Subject: Dress pocket knife for the gift range

We sell pens and small accessories to people who wear a suit. They keep asking for a slim pocket knife to open letters, trim a thread and tidy a nail. We want one folding knife with a pen blade, a nail file and a small pair of scissors, and expect to sell 20,000 a year.

Shut, it must go into our existing leather slip, which takes 70 x 20 x 11 mm over everything, and weigh no more than 50 g. We want at least 30 mm of cutting edge, 25 mm of filing surface and 12 mm of scissor cut. Scissors should reopen by themselves.

Each tool should open with a fingernail at no more than 5 N, stay shut in the pocket and stay put in use. It may not lock open, because some of our markets forbid carrying that. Allow for 30 N halfway along the blade's edge, 15 N of thumb on the scissors and 5 N flat on the file's point. No point may catch a finger or a lining when the knife is shut. Plan for 10,000 openings of each tool, in sweat and damp, with an occasional drop of oil.

It has to sit beside our fluted pens: bright metal with fine lengthwise lines that do not wear away, some gold, and a flat spot of at least 10 x 2 mm for a monogram.

Works cost should be about 40 euros. We have presses, a toolroom, grinding, polishing and assembly benches. Regular suppliers do turned parts, forgings, castings, moulded metal and plastics, springs, etching, enamel, heat treatment and plating.

The designer's answer:

**What the slip and the hand demand**

The slip's 11 mm of thickness is the tightest limit, so the stack of tools comes first. The hardest load is 30 N halfway along the blade, about 29 mm from its pin. That is 870 N mm, which a stop only a few millimetres from the pin must carry. The 5 N limit at the fingernail caps the spring, while staying shut in the pocket sets a floor under it.

**Three tools in two layers**

One layer for each tool is the simplest layout. With two layers the knife measures 10.0 mm over its gold band. A third layer of 1.15 mm makes 11.15 mm, and the slip refuses it.

So I use both edges of the handle. Blade and file share one pin at one end, each in its own layer, and come out of one edge. The scissors turn on a pin at the other end, come out of the opposite edge and fill both layers. The springs lie between the two wells. The handle is 63 x 14 mm. Shut, the backs of blade and scissors stand out for the fingernail, which makes 17.2 mm over the tools.

**Holding without a lock**

A tight pivot would hold by friction alone, but it neither pulls a tool shut nor gives it a stop. I choose a slip joint. Each tang is a round cam of 2.9 mm radius between two flats 2.45 mm from the pin, so a tool lifts its spring by 0.45 mm as it turns. At the open end a shoulder butts on the end of the spring's arm. Blade and file swing 178 degrees.

One thick spring under both tools would be cheaper. But when the blade lifted it by 0.45 mm, it would leave the file's flat and let the file flop. So there are two springs, one per layer, each with an arm at both ends. The other arms hold the scissors, whose tang is doubled by a welded packer so that it meets both.

I estimate 47 N from the arm on blade or file. It acts on a heel 1.55 mm from the pin: 47 x 1.55 / 33 = 2.2 N at the nail nick, before friction. With friction I expect 3 to 4 N.

At the stop, 870 N mm over a lever of about 2.8 mm gives 310 N. The shoulder meets the arm on roughly 0.75 x 1.1 mm, so the pressure is near 375 MPa, which hardened steel carries.

A kick on the blade, 9.5 mm from the pin, lands on the spring and keeps the edge 0.3 mm off it at the nearest place.

**Blade, file and scissors**

Blade, file and both scissor halves are 420 stainless, which hardens and resists sweat well enough with a little oil. They are ground to 1.1 mm, except for the scissors' thicker thumb lever, and run in layers of 1.15 mm. The blade is hardened to 55 HRC and ground 15 degrees a side.

The file has cross-cut teeth on one face. Cut 0.28 mm deep, they leave a core of 0.82 mm, and 5 N at the point bends it about 1.5 mm. Teeth on both faces would leave 0.54 mm and about 5 mm of bend.

The scissors' jaws reach 19.7 mm from their rivet. A hairpin leaf opens them to 27 degrees, where a peg on the fixed half stops them. The stroke ends when the lever's tip lands on a lip beside the tang. As the scissors fold, the lever slides shut on the backsprings.

**A frame that takes the spring load**

The scales carry little. Two liners of hard 301 strip, 0.5 mm thick, take the pins. The spring pins are worst off: I estimate up to 710 N from both springs together. Spread over 2.3 mm between liners 2.8 mm apart at their middles, that bends a 1.98 mm pin to about 385 MPa. Annealed stainless would yield, so the pins are headed from wire that the forming has hardened.

**Lines, gold and the cost**

Plated or lacquered lines would wear, so the scales are solid 316 stainless, polished. Milling reeds, pin pockets and corner walls into 40,000 scales a year would take much of the 40 euros. Metal injection moulding makes them all in one shot. It asks for moderate walls and reeds that open along the pull. The two scales weigh about 2 x 63 x 14 x 2 mm x 0.0079 = 28 g. Making each 0.5 mm thicker would add 7 g and take the knife to 52 g, past the limit.

A solid 18 carat band would hold about 2 g of gold. At 40 euros a gram or more, that alone costs twice the whole knife. Band and monogram plaque are therefore brass, gold plated over nickel: the band cast, because its three strands wrap round the corners, and the plaque blanked.

**Presses, wire and grinding**

Liners, tools and springs are blanked from strip, with their holes reamed. Tools and springs are then hardened and ground. Blanking suits this volume and asks for rounded corners and flat parts. Pins, collars and the scissor rivet are cold formed from wire. The leaf is bent from flat spring wire. No piece is a catalogue part; strip, wire, epoxy, mouldings, castings, heat treatment and plating are bought in.

**Putting it together**

1. Weld the packer to the fixed scissor half before hardening. Add the moving half, peen the rivet and press in the leaf.
2. Bond the bands and the plaque to the scales.
3. Stand four pins in the lower liner. Lay on a spring and the file, then the second spring, the blade and the scissors, with a fixture holding the springs' arms back.
4. Add the upper liner and the collars, check the snap and flare the pins.
5. Bond on the scales. Pockets over the pin ends locate them, and a dry land round the glue bed keeps epoxy off the tools.
6. Oil and try every tool.

**Against the brief**

- Slip, 70 x 20 x 11 mm: met, 63 x 17.2 x 10.0 mm.
- Mass, 50 g: met, 45 g.
- Edge, file and scissor cut: met, 33.8, 28.9 and 14 mm against 30, 25 and 12.
- Scissors reopen: to be tested. The leaf has little push left near 27 degrees, so the rivet must run free.
- Opening at 5 N or less, staying shut, and staying put in use: to be tested. I expect 3 to 4 N at the blade's nick and the file's; the scissors need 2 x 25 x 1.55 / 38 = 2.0 N before friction. Only a trial shows whether that keeps the tools shut in a pocket, and open against 47 x 1.55 / 29 = 2.5 N or so on the blade's back. If not, the heel must sit further from the pin.
- No lock: met; a push on the blade's back folds it.
- Loads of 30, 15 and 5 N: to be tested. The stresses worked out for the blade's stop, the scissor shanks and the file stay under 400 MPa. Still to be worked out are the notches between the file's teeth and the spring's 1.3 x 1.15 mm neck, which takes the stop's 310 N while bent.
- Points covered: met. Blade, file and scissors lie at least 0.5 mm below the scales' edge.
- 10,000 openings: to be tested. I estimate 1,180 MPa in a backspring with tools turning at both ends, against a yield near 1,350. Fatigue of the springs, each arm of which is lifted 20,000 times, and of the leaf must be worked out before release; if the springs fail, the cam's lift must shrink, and if the leaf does, it must be thinner. The springs' free shape must be measured after a few hundred openings.
- Sweat and damp: to be tested. Run dry, the tools stay where they are put and must be pushed shut, and a blade left ajar bares its point in the pocket. So a leaflet packed with each knife tells the owner to press each tool home and to oil the joints once one no longer snaps shut. Before release, a trial in sweat must show how long a drop lasts. The hazard stays open: the tangs need a surface that snaps shut dry, or the buyer must say whether a leaflet will do.
- Monogram: met, a flat bar of 11.7 x 2.6 mm against 10 x 2.
- Lines and gold: met, with solid reeds along both faces and a plated band and plaque. How long the plating lasts is to be tested.
- 40 euros: not costed. Quotes and piece times have to be added up first. Moulded scales, plated brass, blanked tools and a shared pin serve it.

design.py (build123d, millimetres) builds the pieces and their assembly, and ends with product, the parts list, where each made piece names the folder of its shop programs. Its other words: bodies: what moves as one, the first standing still; joins: how the copies of a body hold; joints: a tree, each at 0 in the pose drawn; after: joints that move first; flexible: thin and springy; stops: copies that meet at the end of a range; springs: their two ends; order: each copy with the way it comes from, and how far; show: about six seconds of the product at work; stands: false if it is held, hung or bolted down; set: formed after fitting; bends: pressed aside as the other moves; yearly: how many are made in a year; spec: the ratings, loads, sizes and flows of such a product.

FILE: design.py
"""Slip-joint pocket knife with pen blade, nail file and sprung scissors in a reeded handle."""
from math import atan2, copysign, cos, degrees, radians, sin, sqrt, tan

from build123d import *


# Handle
LENGTH, WIDTH, CORNER = 63, 14, 2.5
SCALE_T, CROWN_R = 2.5, 18
REEDS, REED_PITCH, REED_R, REED_END = 8, 1.75, 1.15, 0.3
RIM_H, RIM_W, RIM_R = 1.5, 2.1, 1  # the two outer reeds, which run on round the ends
RELIEF_X, RELIEF_DEPTH, RELIEF_R = -17, 0.5, 1  # nail relief along the blade's side
BAND_X, BAND_W, BAND_T = 26.4, 4, 1.25
STRAND_R, STRAND_SKEW, STRAND_LIFT = 0.75, 3, 0.1
BAND_SUNK, BAND_SIDE_SUNK, BAND_SEAT_R = 0.5, 0.75, 1  # the band's groove
WALL, WALL_X, WALL_Y = 1.7, BAND_X - BAND_W / 2, 0.3  # walls close the two corners where no tool swings
PLAQUE_X, PLAQUE_Y, PLAQUE_L, PLAQUE_W, MEDAL_R = -18.5, 2.6, 11.7, 2.6, 1.9  # a bar with a six-sided end
PLAQUE_T, PLAQUE_PROUD = 1, 0.1
PLAQUE_Z = SCALE_T + PLAQUE_PROUD - PLAQUE_T
BOND, BED_LAND = 0.1, 0.8  # epoxy beside band and plaque, and in a bed in each scale's back, inside a dry land

# Frame
STRIP, TOOL_T, SPRING_T, LINER_T = 1.2, 1.1, 1.15, 0.5  # tools and springs are ground down from strip
LINER_INSET, RIVET_GATE = 0.25, 4.2  # the liners have a gate for the scissor rivet
BREAK_R = 0.3  # corners of blanked outlines
BACK = SPRING_T + LINER_T  # from the middle of the handle to the back of a scale
MID = BACK + SCALE_T - BAND_SUNK + BAND_T + STRAND_LIFT
PIVOT_X, PIVOT_Y = 23, 4
HOLE, PIVOT_PIN_D, SPRING_PIN_D = 2, 1.96, 1.98  # the tools turn on their pins, the springs sit snug on theirs
COLLAR_D, COLLAR_H, FLARE_D, PILOT_D, POCKET_D, POCKET_H = 3.2, 0.5, 2.5, 3.3, 3.7, 0.7

# Tang, the same on all tools: a round cam between two flats, and a shoulder that butts on the spring's end
CAM_R, FLAT, SHOULDER, ROOT = 2.9, 2.45, 2.2, 2.35  # the flat falls away to the shoulder's root, so that the spring bears on the heel
HEEL = sqrt(CAM_R**2 - FLAT**2)
KICK_X, KICK_Y = 9.5, 2.9

# Backspring: a leaf that lies parallel to the shut blade, whose point is then 1.1 below the scales' edge. It is tapered for an even
# stress, and presses with about 50 N on blade or file, and with 25 N on each layer of the scissors' tang. The cams run oiled
SLANT, BOSSES, BOSS_L = 2, ((-7, 0.45, 3.5), (6.3, 0.7, 3.3)), 1.6  # x and y of each pin, and the width there; they clear the edge when the blade snaps shut
WAIST_X0, WAIST_X1, WAIST_Y, WAIST_W = 0.3, 2.9, 0.55, 1.4
ARM_TIP_W, SPRING_BLEND, BOSS_R = 1.3, 8, 2
RAMP_X, STEP_X, STEP_W, NECK_X, NECK_W = 10.5, 14.5, 2.4, 20.5, 1.3  # the arm of blade and file
DIP, KNEE = ((11.3, 1.15), (14.3, 1.15)), (13.8, -0.75)  # the scissors' arm
PRELOAD, KICK_GIVE, STOP_PLAY = 0.55, 0.17, 0.06  # how far the free arm stands inside flat and kick, and short of the shoulder
SCISSORS_PRELOAD, SCISSORS_RAKE = 0.42, 3  # the same for the other arm, and the degrees by which its face falls away from the heel
REACH, OFFSET, _ = Vector(PIVOT_X, PIVOT_Y).rotate(Axis.Z, SLANT)  # a pivot, along and across the spring
PIVOTS = [(s * PIVOT_X, s * PIVOT_Y) for s in (-1, 1)]
SPRING_PINS = [tuple(Vector(x, y).rotate(Axis.Z, -SLANT))[:2] for x, y, _ in BOSSES]
PINS = PIVOTS + SPRING_PINS

# Blade. A nail nick is a V that leans away from the spine: deepest point, radius, and 1 or -1 for top or underside
BLADE_L, BLADE_W, RICASSO, BELLY_X, POINT_Y = 46, 6.4, 11, 36, 0.3
CHOIL_X, CHOIL_Y, EDGE_X = 10.7, 2.2, 12.2
WEDGE, WEDGE_LAND, EDGE_ANGLE, EDGE_LAND = 4, 0.16, 15, 0.02
BLADE_WEDGES = [((BLADE_L + 1, BLADE_W / 2), (RICASSO, BLADE_W / 2), (TOOL_T + s * WEDGE_LAND) / 2, s * WEDGE) for s in (1, -1)]
NICK_TILT = 20
BLADE_NICK = (33, -2.65, 0.6), 40, 1

# Nail file
FILE_L, FILE_W, FILE_BELLY_X, FILE_TIP_T = 45.7, 5.8, 34, 0.5
PANEL_X, TOOTH_PITCH, TEETH_ALONG, TEETH_ACROSS = 24.2, 0.85, 34, 5  # the grain is cross-cut into points instead of plated with grit
PANEL_L, PANEL_W, TOOTH_H, PANEL_RIM = TEETH_ALONG * TOOTH_PITCH, TEETH_ACROSS * TOOTH_PITCH, 0.28, 0.3
POINT_L, BORDER_T, BORDER_ANGLE = 6.1, 0.9, 12  # the smooth point and borders fall away, so that the teeth stand proud
FILE_BEVELS = [((FILE_L, -FILE_W), (FILE_L, FILE_W), FILE_TIP_T, degrees(atan2(TOOL_T - FILE_TIP_T, POINT_L))),
               ((FILE_L, FILE_W / 2), (KICK_X, FILE_W / 2), BORDER_T, BORDER_ANGLE), ((KICK_X, -FILE_W / 2), (FILE_L, -FILE_W / 2), BORDER_T, BORDER_ANGLE)]
FILE_NICK = (33, -2.35, 0.4), 40, -1

# Scissors; the jaws are measured from the rivet
RIVET_X, RIVET_Y, RIVET_HEAD_D, RIVET_HEAD_H = 25.2, -0.25, 3.2, 0.4
RIVET_HOLE, JOURNAL_D, END_PLAY = 2.5, 2.46, 0.01  # the fixed half turns on the rivet's shoulder
RIVET_D, RIVET_TAIL_D, RIVET_TAIL_H = 1.96, 2.7, 0.3
PEG_X, PEG_Y, PEG_D, PEG_H = -3.5, -1.05, 1.5, 0.4  # the fixed half's dimple, whose peg underneath stops the open jaws; as wide as a punch
NOTCH_R, NOTCH_PLAY = 2.8, 0.15  # the peg's room in the moving half
JAW_L, JAW_BACK, JAW_BELLY_X, JAW_OVERLAP = 19.7, 3, 11, 0.4
THROAT_X, THROAT_Y, NOSE_X, CHEEK_X, CHEEK_R, CROTCH_X, CROTCH_R = 4, 1.5, 3.3, 2.8, 0.8, 5.3, 3
JAW_WEDGE, JAW_WEDGE_LAND, JAW_EDGE_ANGLE = 5, 0.55, 60
JAW_EDGE = (THROAT_X, -THROAT_Y), (2 * JAW_L - THROAT_X, THROAT_Y - 2 * JAW_OVERLAP)
SET_X, SET = 6, 0.15  # the moving jaw's face rises toward its tip, so that the edges press on each other with about 1 N
JAW_BEVELS = [(*JAW_EDGE, JAW_WEDGE_LAND, JAW_WEDGE), (*JAW_EDGE, -SET, JAW_EDGE_ANGLE)]
JAW_NICK = (12.8, 1.9, 0.3), 16, -1
SHANK_BACK, SHANK_W = 2.75, 1.8
LEVER_BACK, LEVER_STEP, LEVER_T = 2.55, 8.3, 1.45
LEVER_L, LEVER_TIP_L, LEVER_TIP_W = 21.3, 1.5, 1.3
LEVER_EASE = (-LEVER_L, WIDTH / 2), (-LEVER_L, -WIDTH / 2), TOOL_T - 0.5, 4  # a lead-in to the slot between the liners
SEAT_X, SEAT_Y, SEAT_D, PACKER_L = 4.6, -0.7, 1.5, 7  # keyhole for the leaf's curl, which the liners cover when open and shut
LIP_X0, LIP_X1, LIP_Y = 3.5, 4.9, RIVET_Y + LEVER_BACK - LEVER_TIP_W  # the lever's tip stops on this lip
LEAF_T, LEAF_W, LEAF_GRIP, LEAF_FREE = 0.15, 2.1, 0.09, 14  # its tail is bent LEAF_FREE degrees further than it sits
CURL_R, CURL_START = (SEAT_D + LEAF_GRIP - LEAF_T) / 2, 300
# Curl, neck, bow, loop, flare and tail. As the jaws shut, the legs meet behind the loop and roll on each other, which spares the loop
LEAF_BENDS = [*[(-125, CURL_R)] * 2, (56.5, CURL_R), (-40, 17.2), *[(104, 0.65)] * 2, (-49, 4), (-19, 27)]

BLADE_AT, FILE_AT, SCISSORS_AT, GAPE = -107, -69.5, 134, 27
SCISSORS_SHUT = 177.7  # the fixed jaw's back lies on the backspring

BOTTOM = (Align.CENTER, Align.CENTER, Align.MIN)


def nearest(sketch, *points):
    return [sketch.vertices().sort_by_distance(point)[0] for point in points]


def relief(inset=0):
    with BuildSketch() as sketch:
        with Locations((RELIEF_X, RELIEF_DEPTH + inset - WIDTH / 2)):
            RectangleRounded(BAND_X - RELIEF_X, 3 * RELIEF_R, RELIEF_R, align=(Align.MIN, Align.MAX))
    return sketch.sketch


def corner_walls(grow=0):
    with BuildSketch() as sketch:
        with PolarLocations(0, 2), Locations((WALL_X - grow, WALL_Y + grow)):
            Rectangle(WIDTH, WIDTH, align=(Align.MIN, Align.MAX))
        RectangleRounded(LENGTH, WIDTH, CORNER, mode=Mode.INTERSECT)
        RectangleRounded(LENGTH - 2 * (WALL + grow), WIDTH - 2 * (WALL + grow), CORNER - WALL, mode=Mode.SUBTRACT)
    return sketch.sketch


def band_seat(inset=0):
    """The line on which a band half lies, in y and z: from the seam on the blade's side over to the liner on the scissors' side."""
    y, top, radius = WIDTH / 2 - BAND_SIDE_SUNK - inset, SCALE_T - BAND_SUNK, CROWN_R - BAND_SUNK
    z = top - radius + sqrt(radius**2 - y**2)
    with BuildLine() as line:
        Line((-y, -BACK), (-y, z))
        ThreePointArc((-y, z), (0, top), (y, z))
        Line((y, z), (y, 0))
        fillet(line.vertices().group_by(Axis.Y)[-1], BAND_SEAT_R)
    return line.wire()


def band_core(inset=0):
    """What lies inside a band half."""
    y = WIDTH / 2 - BAND_SIDE_SUNK - inset
    with BuildPart() as core:
        with BuildSketch(Plane.YZ):
            with BuildLine():
                add(band_seat(inset))
                Polyline((y, 0), (y, -BACK), (-y, -BACK))
            make_face()
        extrude(amount=BAND_W, both=True)
    return core.part


def plaque_outline():
    with BuildSketch() as sketch:
        RegularPolygon(MEDAL_R, 6)
        Rectangle(PLAQUE_L, PLAQUE_W, align=(Align.MAX, Align.CENTER))
        fillet(sketch.vertices(), BREAK_R)
    return sketch.sketch


def scale_pockets():
    """The bed for the epoxy, and blind pockets over the pins' ends: a round and a long one on the pivots locate the scale"""
    with BuildPart() as pockets:
        with BuildSketch():
            offset(liner_outline(), -BED_LAND)
            with Locations(*PIVOTS):
                Circle(POCKET_D / 2 + BED_LAND, mode=Mode.SUBTRACT)
        extrude(amount=BOND, dir=(0, 0, 1))
        with BuildSketch():
            with Locations(*SPRING_PINS):
                Circle(POCKET_D / 2)
            with Locations(PIVOTS[0]):
                SlotOverall(POCKET_D, PILOT_D)
            with Locations(PIVOTS[1]):
                Circle(PILOT_D / 2)
        extrude(amount=POCKET_H)
    return pockets.part


def reeded_scale():
    """A scale with its back on z = 0 and its reeds upward."""
    with BuildPart() as groove:
        Box(BAND_W + 2 * BOND, 2 * WIDTH, 2 * MID)
        add(band_core(BOND), mode=Mode.SUBTRACT)
    with BuildPart() as body:
        with BuildSketch():
            RectangleRounded(LENGTH, WIDTH, CORNER)
            RectangleRounded(LENGTH - 2 * RIM_W, WIDTH - 2 * RIM_W, CORNER - RIM_W, mode=Mode.SUBTRACT)
        extrude(amount=RIM_H)
        fillet(body.edges().group_by(Axis.Z)[-1], RIM_R)
        Box(LENGTH - 2 * RIM_R, WIDTH - 2 * RIM_R, RIM_H - RIM_R / 2, align=BOTTOM)
        for k in range(1, REEDS - 1):
            y = (k - (REEDS - 1) / 2) * REED_PITCH
            z = SCALE_T - CROWN_R + sqrt(CROWN_R**2 - y**2) - REED_R
            with BuildSketch(Plane.XZ.offset(-y)), Locations((0, z)):
                SlotOverall(LENGTH - 2 * REED_END, 2 * REED_R)
                Rectangle(LENGTH, 2 * REED_R, align=(Align.CENTER, Align.MIN), mode=Mode.SUBTRACT)
            revolve(axis=Axis((0, y, z), (1, 0, 0)))
        split(bisect_by=Plane.XY)
        extrude(corner_walls(), amount=BACK, dir=(0, 0, -1))
        extrude(relief(), amount=SCALE_T, both=True, mode=Mode.SUBTRACT)
        with Locations((BAND_X, 0)):
            add(groove.part, mode=Mode.SUBTRACT)
        add(scale_pockets(), mode=Mode.SUBTRACT)
    return body.part


def make_top_scale():
    with BuildPart() as body:
        add(reeded_scale())
        with BuildSketch(Plane.XY.offset(PLAQUE_Z)):
            with Locations((PLAQUE_X, PLAQUE_Y)):
                add(plaque_outline())
            offset(amount=BOND)
        extrude(amount=PLAQUE_T, mode=Mode.SUBTRACT)
    return body.part


def make_bottom_scale():
    return mirror(reeded_scale(), Plane.XY)  # reeded like the top one


def make_top_band():
    """Half of the triple band; the middle strand crosses a little askew."""
    path, base = Plane.YZ * band_seat(), BAND_T - STRAND_R
    foot = Plane((0, BAND_SIDE_SUNK - WIDTH / 2, -BACK), x_dir=(1, 0, 0), z_dir=(0, 0, -1))
    with BuildPart() as middle:
        with BuildSketch(foot):
            with Locations((0, base + STRAND_LIFT)):
                Circle(STRAND_R)
            split(bisect_by=Plane.ZX.offset(base / 2))
        sweep(path=path)
    with BuildPart() as band:
        with BuildSketch(foot):
            with Locations((0, base)), GridLocations(BAND_W - 2 * STRAND_R, 0, 2, 1):
                Circle(STRAND_R)
            split(bisect_by=Plane.ZX.offset(base))
            Rectangle(BAND_W, base, align=(Align.CENTER, Align.MIN))
            Rectangle(BAND_W - 2 * STRAND_R, base + STRAND_R / 3, align=(Align.CENTER, Align.MIN))
        sweep(path=path)
        add(middle.part, rotation=(0, 0, -STRAND_SKEW))
    return band.part


def make_bottom_band():
    return mirror(make_top_band(), Plane.XY)


def make_plaque():
    with BuildPart() as plaque:
        extrude(plaque_outline(), amount=PLAQUE_T)
    return plaque.part


def liner_outline():
    rivet = Vector(RIVET_X, RIVET_Y).rotate(Axis.Z, SCISSORS_SHUT) + (PIVOT_X, PIVOT_Y)
    with BuildSketch() as sketch:
        RectangleRounded(LENGTH - 2 * LINER_INSET, WIDTH - 2 * LINER_INSET, CORNER - LINER_INSET)
        add(corner_walls(LINER_INSET), mode=Mode.SUBTRACT)
        add(relief(LINER_INSET), mode=Mode.SUBTRACT)
        with Locations(rivet + (0, RIVET_GATE / 2)):
            SlotCenterToCenter(RIVET_GATE, RIVET_GATE, rotation=90, mode=Mode.SUBTRACT)
        square = [v for v in sketch.vertices() if all(e.geom_type == GeomType.LINE for e in sketch.edges() if e.distance_to(v) < 1e-4)]
        fillet(square, BREAK_R)
    return sketch.sketch


def make_liner():
    with BuildPart() as liner:
        extrude(liner_outline(), amount=LINER_T, dir=(0, 0, 1))
        with Locations(*PINS):
            Hole(HOLE / 2)
    return liner.part


def frame_pin(diameter):
    """Headed below, and flared into its collar above."""
    r, top = diameter / 2, 2 * BACK + COLLAR_H
    with BuildPart() as pin:
        with BuildSketch(Plane.XZ):
            Polygon((0, -COLLAR_H), (COLLAR_D / 2, -COLLAR_H), (COLLAR_D / 2, 0), (r, 0), (r, top - FLARE_D / 2 + r), (FLARE_D / 2, top), (0, top), align=None)
        revolve(axis=Axis.Z)
    return pin.part


def make_pivot_pin():
    return frame_pin(PIVOT_PIN_D)


def make_spring_pin():
    return frame_pin(SPRING_PIN_D)


def make_collar():
    with BuildPart() as collar:
        Cylinder(COLLAR_D / 2, COLLAR_H, align=BOTTOM)
        with Locations((0, 0, COLLAR_H)):
            CounterSinkHole(HOLE / 2, FLARE_D / 2, counter_sink_angle=90)
    return collar.part


def spring_outline():
    """A waisted bar on two pins with a tapered arm at each end, in its free shape. One arm has a step that takes the kick;
    the other has a dip, through which the scissor lever slides shut when it is folded."""
    kick, crest, heel = REACH - KICK_X, REACH - CAM_R, REACH + HEEL
    end = Vector(PIVOT_X + SHOULDER, PIVOT_Y - ROOT).rotate(Axis.Z, SLANT).X - STOP_PLAY
    kick_y, heel_y = KICK_Y - KICK_GIVE - OFFSET, FLAT - PRELOAD - OFFSET
    left = lambda x, depth=0: (-x, kick_y + (heel_y - kick_y) * (x - kick) / (heel - kick) + depth)
    right = lambda x, depth=0: (x, OFFSET - FLAT + SCISSORS_PRELOAD + (x - heel) * tan(radians(SCISSORS_RAKE)) - depth)
    first, second = [[(x + s * BOSS_L / 2, y, width) for s in (-1, 1)] for x, y, width in BOSSES]
    middle = [*first, (WAIST_X0, WAIST_Y, WAIST_W), (WAIST_X1, WAIST_Y, WAIST_W), *second]
    lower, upper = [[(x, y + s * width / 2) for x, y, width in middle] for s in (-1, 1)]
    ramp, bosses = (-RAMP_X, lower[0][1]), [lower[1], *lower[-2:], *upper[:2], *upper[-2:]]
    blade_side = [left(end), left(kick - BREAK_R), ramp, *lower[1:], KNEE, right(crest, ARM_TIP_W), right(end, ARM_TIP_W)]
    scissors_side = [left(end, ARM_TIP_W), left(NECK_X, NECK_W), left(STEP_X, STEP_W), *upper, *DIP, right(crest), right(end)]
    with BuildSketch() as sketch:
        Polygon(*blade_side, *reversed(scissors_side), align=None)
        fillet(nearest(sketch, *[p for p in blade_side[1:-1] + scissors_side[1:-1] if p not in bosses]), SPRING_BLEND)
        fillet(nearest(sketch, *bosses), BOSS_R)
    return sketch.sketch


def make_backspring():
    with BuildPart() as spring:
        extrude(spring_outline(), amount=SPRING_T, dir=(0, 0, 1))
        with Locations(*[(x, y) for x, y, _ in BOSSES]):
            Hole(HOLE / 2)
    return spring.part


def tang(back):
    """From the shoulder in a spine that lies back from the pivot, round the cam, to the flat that faces the spring when shut."""
    with BuildLine() as line:
        Polyline((SHOULDER, -back), (SHOULDER, -ROOT), (-HEEL, -FLAT))
        ThreePointArc((-HEEL, -FLAT), (-CAM_R, 0), (-HEEL, FLAT))
        Line((-HEEL, FLAT), (SHOULDER, FLAT))
    return line.line


def nick_plane(at, face):
    return Plane(at, x_dir=(1, 0, 0), z_dir=(0, -copysign(sin(radians(NICK_TILT)), at[1]), face * cos(radians(NICK_TILT))))


def nick(at, radius, face):
    with BuildPart() as groove:
        with BuildSketch(Plane.YZ):
            Polygon((0, 0), (STRIP, STRIP), (-STRIP, STRIP), align=None)
        revolve(axis=Axis((0, 0, radius), (0, 1, 0)))
    return nick_plane(at, face) * groove.part


def bevel(start, end, z, angle):
    """What is ground away: the metal lies left of start-end and rises from z at angle, or falls if that is negative."""
    along, slope, rise = Vector(end) - Vector(start), tan(radians(angle)), copysign(STRIP, angle)
    with BuildPart() as cut:
        with BuildSketch(Plane((*start, z), x_dir=(-along.Y, along.X), z_dir=along)):
            Polygon((-BREAK_R, -BREAK_R * slope), (rise / slope, rise), (-BREAK_R, rise), align=None)
        extrude(amount=along.length, dir=along.normalized())
    return cut.part


def blade_outline():
    half = BLADE_W / 2
    with BuildSketch() as sketch:
        with BuildLine():
            add(tang(half))
            Polyline((SHOULDER, FLAT), (KICK_X, KICK_Y), (CHOIL_X, CHOIL_Y), (EDGE_X, half), (BELLY_X, half))
            TangentArc((BELLY_X, half), (BLADE_L, POINT_Y), tangent=(1, 0))
            TangentArc((BELLY_X, -half), (BLADE_L, POINT_Y), tangent=(1, 0))
            Line((BELLY_X, -half), (SHOULDER, -half))
        make_face()
        fillet(nearest(sketch, (KICK_X, KICK_Y), (CHOIL_X, CHOIL_Y)), 2 * BREAK_R)
    return sketch.sketch


def cutting_edge():
    """The blade's edge from the ricasso on past the point."""
    half, run, drop = BLADE_W / 2, BLADE_L - BELLY_X, BLADE_W / 2 - POINT_Y
    with BuildLine() as line:
        Line((RICASSO, half), (BELLY_X, half))
        JernArc((BELLY_X, half), (1, 0), (run**2 + drop**2) / (2 * drop), -45)
    return line.wire()


def make_blade():
    with BuildPart() as blade:
        extrude(blade_outline(), amount=TOOL_T, dir=(0, 0, 1))
        Hole(HOLE / 2)
        add([bevel(*wedge) for wedge in BLADE_WEDGES], mode=Mode.SUBTRACT)
        for side in (1, -1):
            slope = side * tan(radians(EDGE_ANGLE))
            with BuildSketch(Plane.YZ.offset(RICASSO)), Locations((BLADE_W / 2, (TOOL_T + side * EDGE_LAND) / 2)):
                Polygon((0.5, -0.5 * slope), (-2, 2 * slope), (0.5, 2 * slope), align=None)
            sweep(path=Pos(Z=TOOL_T / 2) * cutting_edge(), mode=Mode.SUBTRACT)
        add(nick(*BLADE_NICK), mode=Mode.SUBTRACT)
    return blade.part


def file_outline():
    half = FILE_W / 2
    with BuildSketch() as sketch:
        with BuildLine():
            add(tang(BLADE_W / 2))
            Polyline((SHOULDER, FLAT), (KICK_X / 2, FLAT), (KICK_X, half), (FILE_BELLY_X, half))
            TangentArc((FILE_BELLY_X, half), (FILE_L, 0), tangent=(1, 0))
            TangentArc((FILE_BELLY_X, -half), (FILE_L, 0), tangent=(1, 0))
            Polyline((FILE_BELLY_X, -half), (KICK_X, -half), (SHOULDER, -BLADE_W / 2))
        make_face()
    return sketch.sketch


def file_cut(slant):
    """One of the two sets of V grooves that cross on the panel and leave pointed teeth."""
    with BuildPart() as cut:
        with BuildSketch(Plane.XZ.rotated((0, 0, slant))), GridLocations(TOOTH_PITCH * sin(radians(45)), 0, TEETH_ALONG + TEETH_ACROSS - 1, 1):
            Polygon((0, -TOOTH_H), (TOOTH_H, 0), (-TOOTH_H, 0), align=None)
        extrude(amount=PANEL_L, both=True)
        Box(PANEL_L, PANEL_W, STRIP, mode=Mode.INTERSECT)
    return cut.part


def make_nail_file():
    with BuildPart() as rim:
        with BuildSketch(Plane.XY.offset(-PANEL_RIM)) as panel:
            Rectangle(PANEL_L, PANEL_W)
        extrude(amount=PANEL_RIM, taper=-45)
        extrude(panel.sketch, amount=PANEL_RIM, taper=45, mode=Mode.SUBTRACT)
    with BuildPart() as file:
        extrude(file_outline(), amount=TOOL_T, dir=(0, 0, 1))
        Hole(HOLE / 2)
        add([*[bevel(*cut) for cut in FILE_BEVELS], nick(*FILE_NICK)], mode=Mode.SUBTRACT)
        for grooves in (rim.part, file_cut(45), file_cut(-45)):
            add(Pos(PANEL_X, 0, TOOL_T) * grooves, mode=Mode.SUBTRACT)
    return file.part

def jaw(back, length):
    """A scissor half about its rivet: the jaw lies toward +y, the shank's outer edge at y = -back."""
    nose, crotch, cheek = (NOSE_X, -SHANK_BACK), (-CROTCH_X, SHANK_W - back), (-CHEEK_X, JAW_BACK)
    with BuildSketch() as sketch:
        with BuildLine():
            Polyline((JAW_L, -JAW_OVERLAP), (THROAT_X, -THROAT_Y), nose, (0, -SHANK_BACK), (-CHEEK_X, -back), (-length, -back),
                     (-length, SHANK_W - back), crotch, cheek, (JAW_BELLY_X, JAW_BACK))
            TangentArc((JAW_BELLY_X, JAW_BACK), (JAW_L, -JAW_OVERLAP), tangent=(1, 0))
        make_face()
        fillet(nearest(sketch, crotch), CROTCH_R)
        fillet(nearest(sketch, cheek, nose), CHEEK_R)
    return sketch.sketch


def packer_outline():
    back = SHANK_BACK - RIVET_Y
    lip = (SHOULDER, FLAT), (LIP_X0, LIP_Y), (LIP_X1, LIP_Y)
    with BuildSketch() as sketch:
        with BuildLine():
            add(tang(back))
            Polyline(*lip, (LIP_X1, SHANK_W - back), (PACKER_L, SHANK_W - back), (PACKER_L, -back), (SHOULDER, -back))
        make_face()
        fillet(nearest(sketch, *lip), BREAK_R)
    return sketch.sketch


def make_packer():
    """Doubles the scissors' tang, so that it fills both layers and meets both springs"""
    with BuildPart() as packer:
        extrude(packer_outline(), amount=TOOL_T, dir=(0, 0, 1))
        Hole(HOLE / 2)
        with Locations((SEAT_X, SEAT_Y)):
            Hole(SEAT_D / 2)
    return packer.part


def fixed_outline():
    with BuildSketch() as sketch:
        add(packer_outline())
        with Locations((RIVET_X, RIVET_Y)):
            add(jaw(SHANK_BACK, RIVET_X - PACKER_L))
    return sketch.sketch


def make_fixed_half():
    bevels = [bevel(*cut) for cut in JAW_BEVELS]
    with BuildPart() as half:
        extrude(fixed_outline(), amount=TOOL_T, dir=(0, 0, 1))
        Hole(HOLE / 2)
        with Locations((SEAT_X, SEAT_Y)):
            Hole(SEAT_D / 2)
        with Locations((RIVET_X, RIVET_Y)):
            Hole(RIVET_HOLE / 2)
            add(bevels, mode=Mode.SUBTRACT)
            with Locations((PEG_X, PEG_Y, -PEG_H)):
                Cylinder(PEG_D / 2, PEG_H, align=BOTTOM)
            with Locations((PEG_X, PEG_Y, TOOL_T - PEG_H)):
                Cylinder(PEG_D / 2, PEG_H, align=BOTTOM, mode=Mode.SUBTRACT)
    return half.part


def moving_outline():
    inner, tip = SHANK_W - LEVER_BACK, LEVER_TIP_W - LEVER_BACK
    stop, side = Vector(PEG_X, PEG_Y).rotate(Axis.Z, GAPE).X + PEG_D / 2, -PEG_Y - PEG_D / 2 - NOTCH_PLAY
    notch = (stop, JAW_BACK), (stop, sqrt(NOTCH_R**2 - stop**2)), (-sqrt(NOTCH_R**2 - side**2), side), (-CROTCH_X, side)
    with BuildSketch() as sketch:
        add(jaw(LEVER_BACK, LEVER_L))
        with Locations((-LEVER_L, 0)):
            Polygon((0, inner), (0, tip), (LEVER_TIP_L, tip), (2 * LEVER_TIP_L, inner), align=None, mode=Mode.SUBTRACT)
        Polygon(*notch, (-CROTCH_X, JAW_BACK), align=None, mode=Mode.SUBTRACT)
        fillet([*sketch.vertices().group_by(Axis.X)[0], *nearest(sketch, *notch)], BREAK_R)
    return sketch.sketch


def make_moving_half():
    """Built like the fixed half, shearing face on z = 0, and turned over in the knife. The lever is left thicker, to cover the leaf."""
    with BuildPart() as half:
        with BuildSketch(Plane.XY.offset(TOOL_T)):
            add(moving_outline())
        extrude(amount=LEVER_T, dir=(0, 0, -1))
        with BuildSketch(Plane.XZ):
            Polygon((-LEVER_STEP, 0), (-LEVER_STEP, -LEVER_T), (JAW_L, -LEVER_T), (JAW_L, -SET), (SET_X, 0), align=None)
        extrude(amount=WIDTH, both=True, mode=Mode.SUBTRACT)
        Hole(HOLE / 2)
        add([*[bevel(*cut) for cut in (*JAW_BEVELS, LEVER_EASE)], nick(*JAW_NICK)], mode=Mode.SUBTRACT)
    return half.part


def make_rivet():
    """A shoulder rivet. Its tail clamps the moving half against the shoulder, at z = 0, and the fixed half stays free under the head."""
    under, tail = TOOL_T + END_PLAY, -TOOL_T - RIVET_TAIL_H
    top, brim = (0, under + RIVET_HEAD_H), (RIVET_HEAD_D / 2, under + RIVET_HEAD_H / 2)
    with BuildPart() as rivet:
        with BuildSketch(Plane.XZ):
            with BuildLine():
                Polyline(top, (0, tail), (RIVET_TAIL_D / 2, tail), (RIVET_TAIL_D / 2, -TOOL_T), (RIVET_D / 2, -TOOL_T), (RIVET_D / 2, 0),
                         (JOURNAL_D / 2, 0), (JOURNAL_D / 2, under), (RIVET_HEAD_D / 2, under), brim)
                TangentArc(top, brim, tangent=(1, 0))
            make_face()
        revolve(axis=Axis.Z)
    return rivet.part


def leaf_path():
    at, way = Vector(CURL_R, 0).rotate(Axis.Z, CURL_START), Vector(0, -1).rotate(Axis.Z, CURL_START)
    with BuildLine() as path:
        for angle, radius in LEAF_BENDS:
            arc = JernArc(at, way, radius, angle)
            at, way = arc @ 1, arc % 1
    return path.wire()


def make_leaf():
    """A hairpin of flat spring wire, about the middle of its curl."""
    path = leaf_path()
    with BuildPart() as leaf:
        with BuildSketch(Plane(path @ 0, x_dir=(0, 0, 1), z_dir=path % 0)):
            Rectangle(LEAF_W, LEAF_T)
        sweep(path=path)
    return leaf.part


SIDE_PLAY = (SPRING_T - TOOL_T) / 2
scissors = Location((PIVOT_X, PIVOT_Y, MID), (0, 0, SCISSORS_AT))
lever = scissors * Location((RIVET_X, RIVET_Y, 0), (0, 0, -GAPE))
leaf_seat = scissors * Location((SEAT_X, SEAT_Y, 0))

if __name__ == "__main__":
    liner, pivot_pin, spring_pin, collar, backspring = make_liner(), make_pivot_pin(), make_spring_pin(), make_collar(), make_backspring()
    assembly = Compound(children=[
        *[Location((0, 0, z)) * liner for z in (MID - BACK, MID + SPRING_T)],  # Liner
        *[Location((x, y, MID - BACK)) * pivot_pin for x, y in PIVOTS],  # Pivot pin
        *[Location((x, y, MID - BACK)) * spring_pin for x, y in SPRING_PINS],  # Spring pin
        *[Location((x, y, MID + BACK)) * collar for x, y in PINS],  # Collar
        *[Location((0, 0, z), (0, 0, -SLANT)) * backspring for z in (MID - SPRING_T, MID)],  # Backspring
        Location((-PIVOT_X, -PIVOT_Y, MID + SIDE_PLAY), (0, 0, BLADE_AT)) * make_blade(),  # Blade-1
        Location((-PIVOT_X, -PIVOT_Y, MID - SIDE_PLAY - TOOL_T), (0, 0, FILE_AT)) * make_nail_file(),  # Nail file-1
        scissors * make_fixed_half(),  # Fixed half-1
        scissors * Location((0, 0, -TOOL_T)) * make_packer(),  # Packer-1
        leaf_seat * make_leaf(),  # Leaf-1
        lever * Rotation(180, 0, 0) * make_moving_half(),  # Moving half-1
        lever * make_rivet(),  # Rivet-1
        Location((0, 0, MID + BACK)) * make_top_scale(),  # Top scale-1
        Location((0, 0, MID - BACK)) * make_bottom_scale(),  # Bottom scale-1
        Location((BAND_X, 0, MID + BACK)) * make_top_band(),  # Top band-1
        Location((BAND_X, 0, MID - BACK)) * make_bottom_band(),  # Bottom band-1
        Location((PLAQUE_X, PLAQUE_Y, MID + BACK + PLAQUE_Z)) * make_plaque(),  # Plaque-1
    ])

STEEL, WIRE, HARD_STRIP = "stainless steel 420", "stainless steel 304", "stainless spring steel 301"
POLISHED, SATIN = "polished stainless steel", "stainless steel"
UP, DOWN = [0, 0, 1], [0, 0, -1]
SHUT = {"blade": BLADE_AT + SLANT, "file": FILE_AT + SLANT, "scissors": SCISSORS_AT - SCISSORS_SHUT}
OPEN = {"blade": BLADE_AT + 180, "file": FILE_AT + 180, "scissors": SCISSORS_AT}
SPRUNG = {"blade": ["Backspring-2", "Blade-1"], "file": ["Backspring-1", "Nail file-1"], "scissors": ["Backspring-2", "Fixed half-1"]}
PIN_COPIES = ["Pivot pin-1", "Pivot pin-2", "Spring pin-1", "Spring pin-2"]
leaf_root, leaf_tip = [tuple((leaf_seat * Pos(leaf_path() @ k)).position) for k in (0, 1)]


def slip_joint(tool, side, **words):
    return {"name": tool, "type": "hinge", "on": "handle", "moves": tool, "at": [side * PIVOT_X, side * PIVOT_Y, MID], "axis": DOWN,
            "range": [SHUT[tool], OPEN[tool]], "holds_by": SPRUNG[tool], **words}


product = {
    "name": "Reeded pocket knife with blade, file and scissors",
    "yearly": 20000,
    "pieces": {
        "Top scale": {"folder": "top_scale", "material": "stainless steel 316", "finish": POLISHED},
        "Bottom scale": {"folder": "bottom_scale", "material": "stainless steel 316", "finish": POLISHED},
        "Top band": {"folder": "top_band", "material": "brass CC754S", "finish": "gold"},
        "Bottom band": {"folder": "bottom_band", "material": "brass CC754S", "finish": "gold"},
        "Plaque": {"folder": "plaque", "material": "brass C260", "finish": "gold"},
        "Liner": {"folder": "liner", "material": HARD_STRIP, "finish": SATIN},
        "Pivot pin": {"folder": "pivot_pin", "material": WIRE, "finish": SATIN, "set": True},
        "Spring pin": {"folder": "spring_pin", "material": WIRE, "finish": SATIN, "set": True},
        "Collar": {"folder": "collar", "material": WIRE, "finish": SATIN},
        "Backspring": {"folder": "backspring", "material": STEEL, "finish": POLISHED, "flexible": True},  # stiff, and drawn free, into the tangs
        "Blade": {"folder": "blade", "material": STEEL, "finish": POLISHED},
        "Nail file": {"folder": "nail_file", "material": STEEL, "finish": SATIN},
        "Fixed half": {"folder": "fixed_half", "material": STEEL, "finish": SATIN},
        "Moving half": {"folder": "moving_half", "material": STEEL, "finish": SATIN},
        "Packer": {"folder": "packer", "material": STEEL, "finish": SATIN},
        "Rivet": {"folder": "rivet", "material": WIRE, "finish": SATIN, "set": True},
        "Leaf": {"folder": "leaf", "material": HARD_STRIP, "finish": SATIN, "flexible": True},
    },
    "bodies": {"handle": ["Liner-1"], "blade": ["Blade-1"], "file": ["Nail file-1"],
               "scissors": ["Fixed half-1", "Packer-1", "Leaf-1"], "lever": ["Moving half-1", "Rivet-1"]},
    "joins": [*[[pin, f"Collar-{k}", "stake"] for k, pin in enumerate(PIN_COPIES, 1)],
              ["Rivet-1", "Moving half-1", "stake"], ["Leaf-1", "Fixed half-1", "press"],
              ["Packer-1", "Fixed half-1", "weld"],  # laser spots through the packer's face, which is ground afterwards; the cam has no bead
              ["Top scale-1", "Liner-2", "glue"], ["Bottom scale-1", "Liner-1", "glue"],
              ["Top band-1", "Top scale-1", "glue"], ["Bottom band-1", "Bottom scale-1", "glue"], ["Plaque-1", "Top scale-1", "glue"]],
    "joints": [slip_joint("blade", -1), slip_joint("file", -1),
               slip_joint("scissors", 1, after={"snip": GAPE}),  # left open, the lever slides shut on the backsprings as it folds
               {"name": "snip", "type": "hinge", "on": "scissors", "moves": "lever", "at": tuple(lever.position), "axis": UP,
                "range": [0, GAPE], "after": {"scissors": OPEN["scissors"]}}],
    "stops": [*[{"joint": tool, "at": end[tool], "between": pair} for tool, pair in SPRUNG.items() for end in (SHUT, OPEN)],
              {"joint": "snip", "at": 0, "between": ["Moving half-1", "Fixed half-1"]},
              {"joint": "snip", "at": GAPE, "between": ["Moving half-1", "Packer-1"]}],
    "bends": [*SPRUNG.values(), ["Backspring-1", "Packer-1"]],
    "springs": [{"copy": "Leaf-1", "from": ["scissors", leaf_root], "to": ["lever", leaf_tip]}],  # the tip slides 4 mm along the lever
    "order": [  # the packer is welded on before hardening, and a fixture holds the springs' arms back while the tools go on
        {"group": "scissors", "steps": [{"put": ["Fixed half-1"]}, {"put": ["Packer-1", "Moving half-1"], "from": DOWN, "travel": 5},
                                        {"put": ["Rivet-1"], "from": UP, "travel": 6}, {"put": ["Leaf-1"], "from": UP, "travel": 5}]},
        {"group": "top", "steps": [{"put": ["Top scale-1"]}, {"put": ["Top band-1", "Plaque-1"], "from": UP, "travel": 8}]},
        {"group": "bottom", "steps": [{"put": ["Bottom scale-1"]}, {"put": ["Bottom band-1"], "from": DOWN, "travel": 8}]},
        {"put": ["Liner-1"]},
        {"put": PIN_COPIES, "from": DOWN, "travel": 8},
        *[{"put": [copy], "from": UP, "travel": 8} for copy in ("Backspring-1", "Nail file-1", "Backspring-2", "Blade-1", "@scissors", "Liner-2")],
        {"put": ["Collar-1", "Collar-2", "Collar-3", "Collar-4"], "from": UP, "travel": 5},
        {"put": ["@top"], "from": UP, "travel": 8},
        {"put": ["@bottom"], "from": DOWN, "travel": 8},
    ],
    "show": [{"move": {"snip": GAPE}, "seconds": 0.4},
             {"move": SHUT, "seconds": 1.2},
             {"move": {"blade": OPEN["blade"], "scissors": OPEN["scissors"]}, "seconds": 1.4},
             {"move": {"snip": 0, "file": 0}, "seconds": 0.6},
             {"move": {"snip": GAPE, "file": OPEN["file"]}, "seconds": 0.6},
             {"move": {"snip": 0}, "seconds": 0.3}, {"move": {"snip": GAPE}, "seconds": 0.3},
             {"move": {"blade": 0, "file": 0, "scissors": 0}, "seconds": 1.1}, {"move": {"snip": 0}, "seconds": 0.3}],
    "stands": False,  # it is held in the hand
    "spec": {"grams": 45, "loads": [{"joint": "blade", "newtons": 30}, {"joint": "snip", "newtons": 15}]},
}
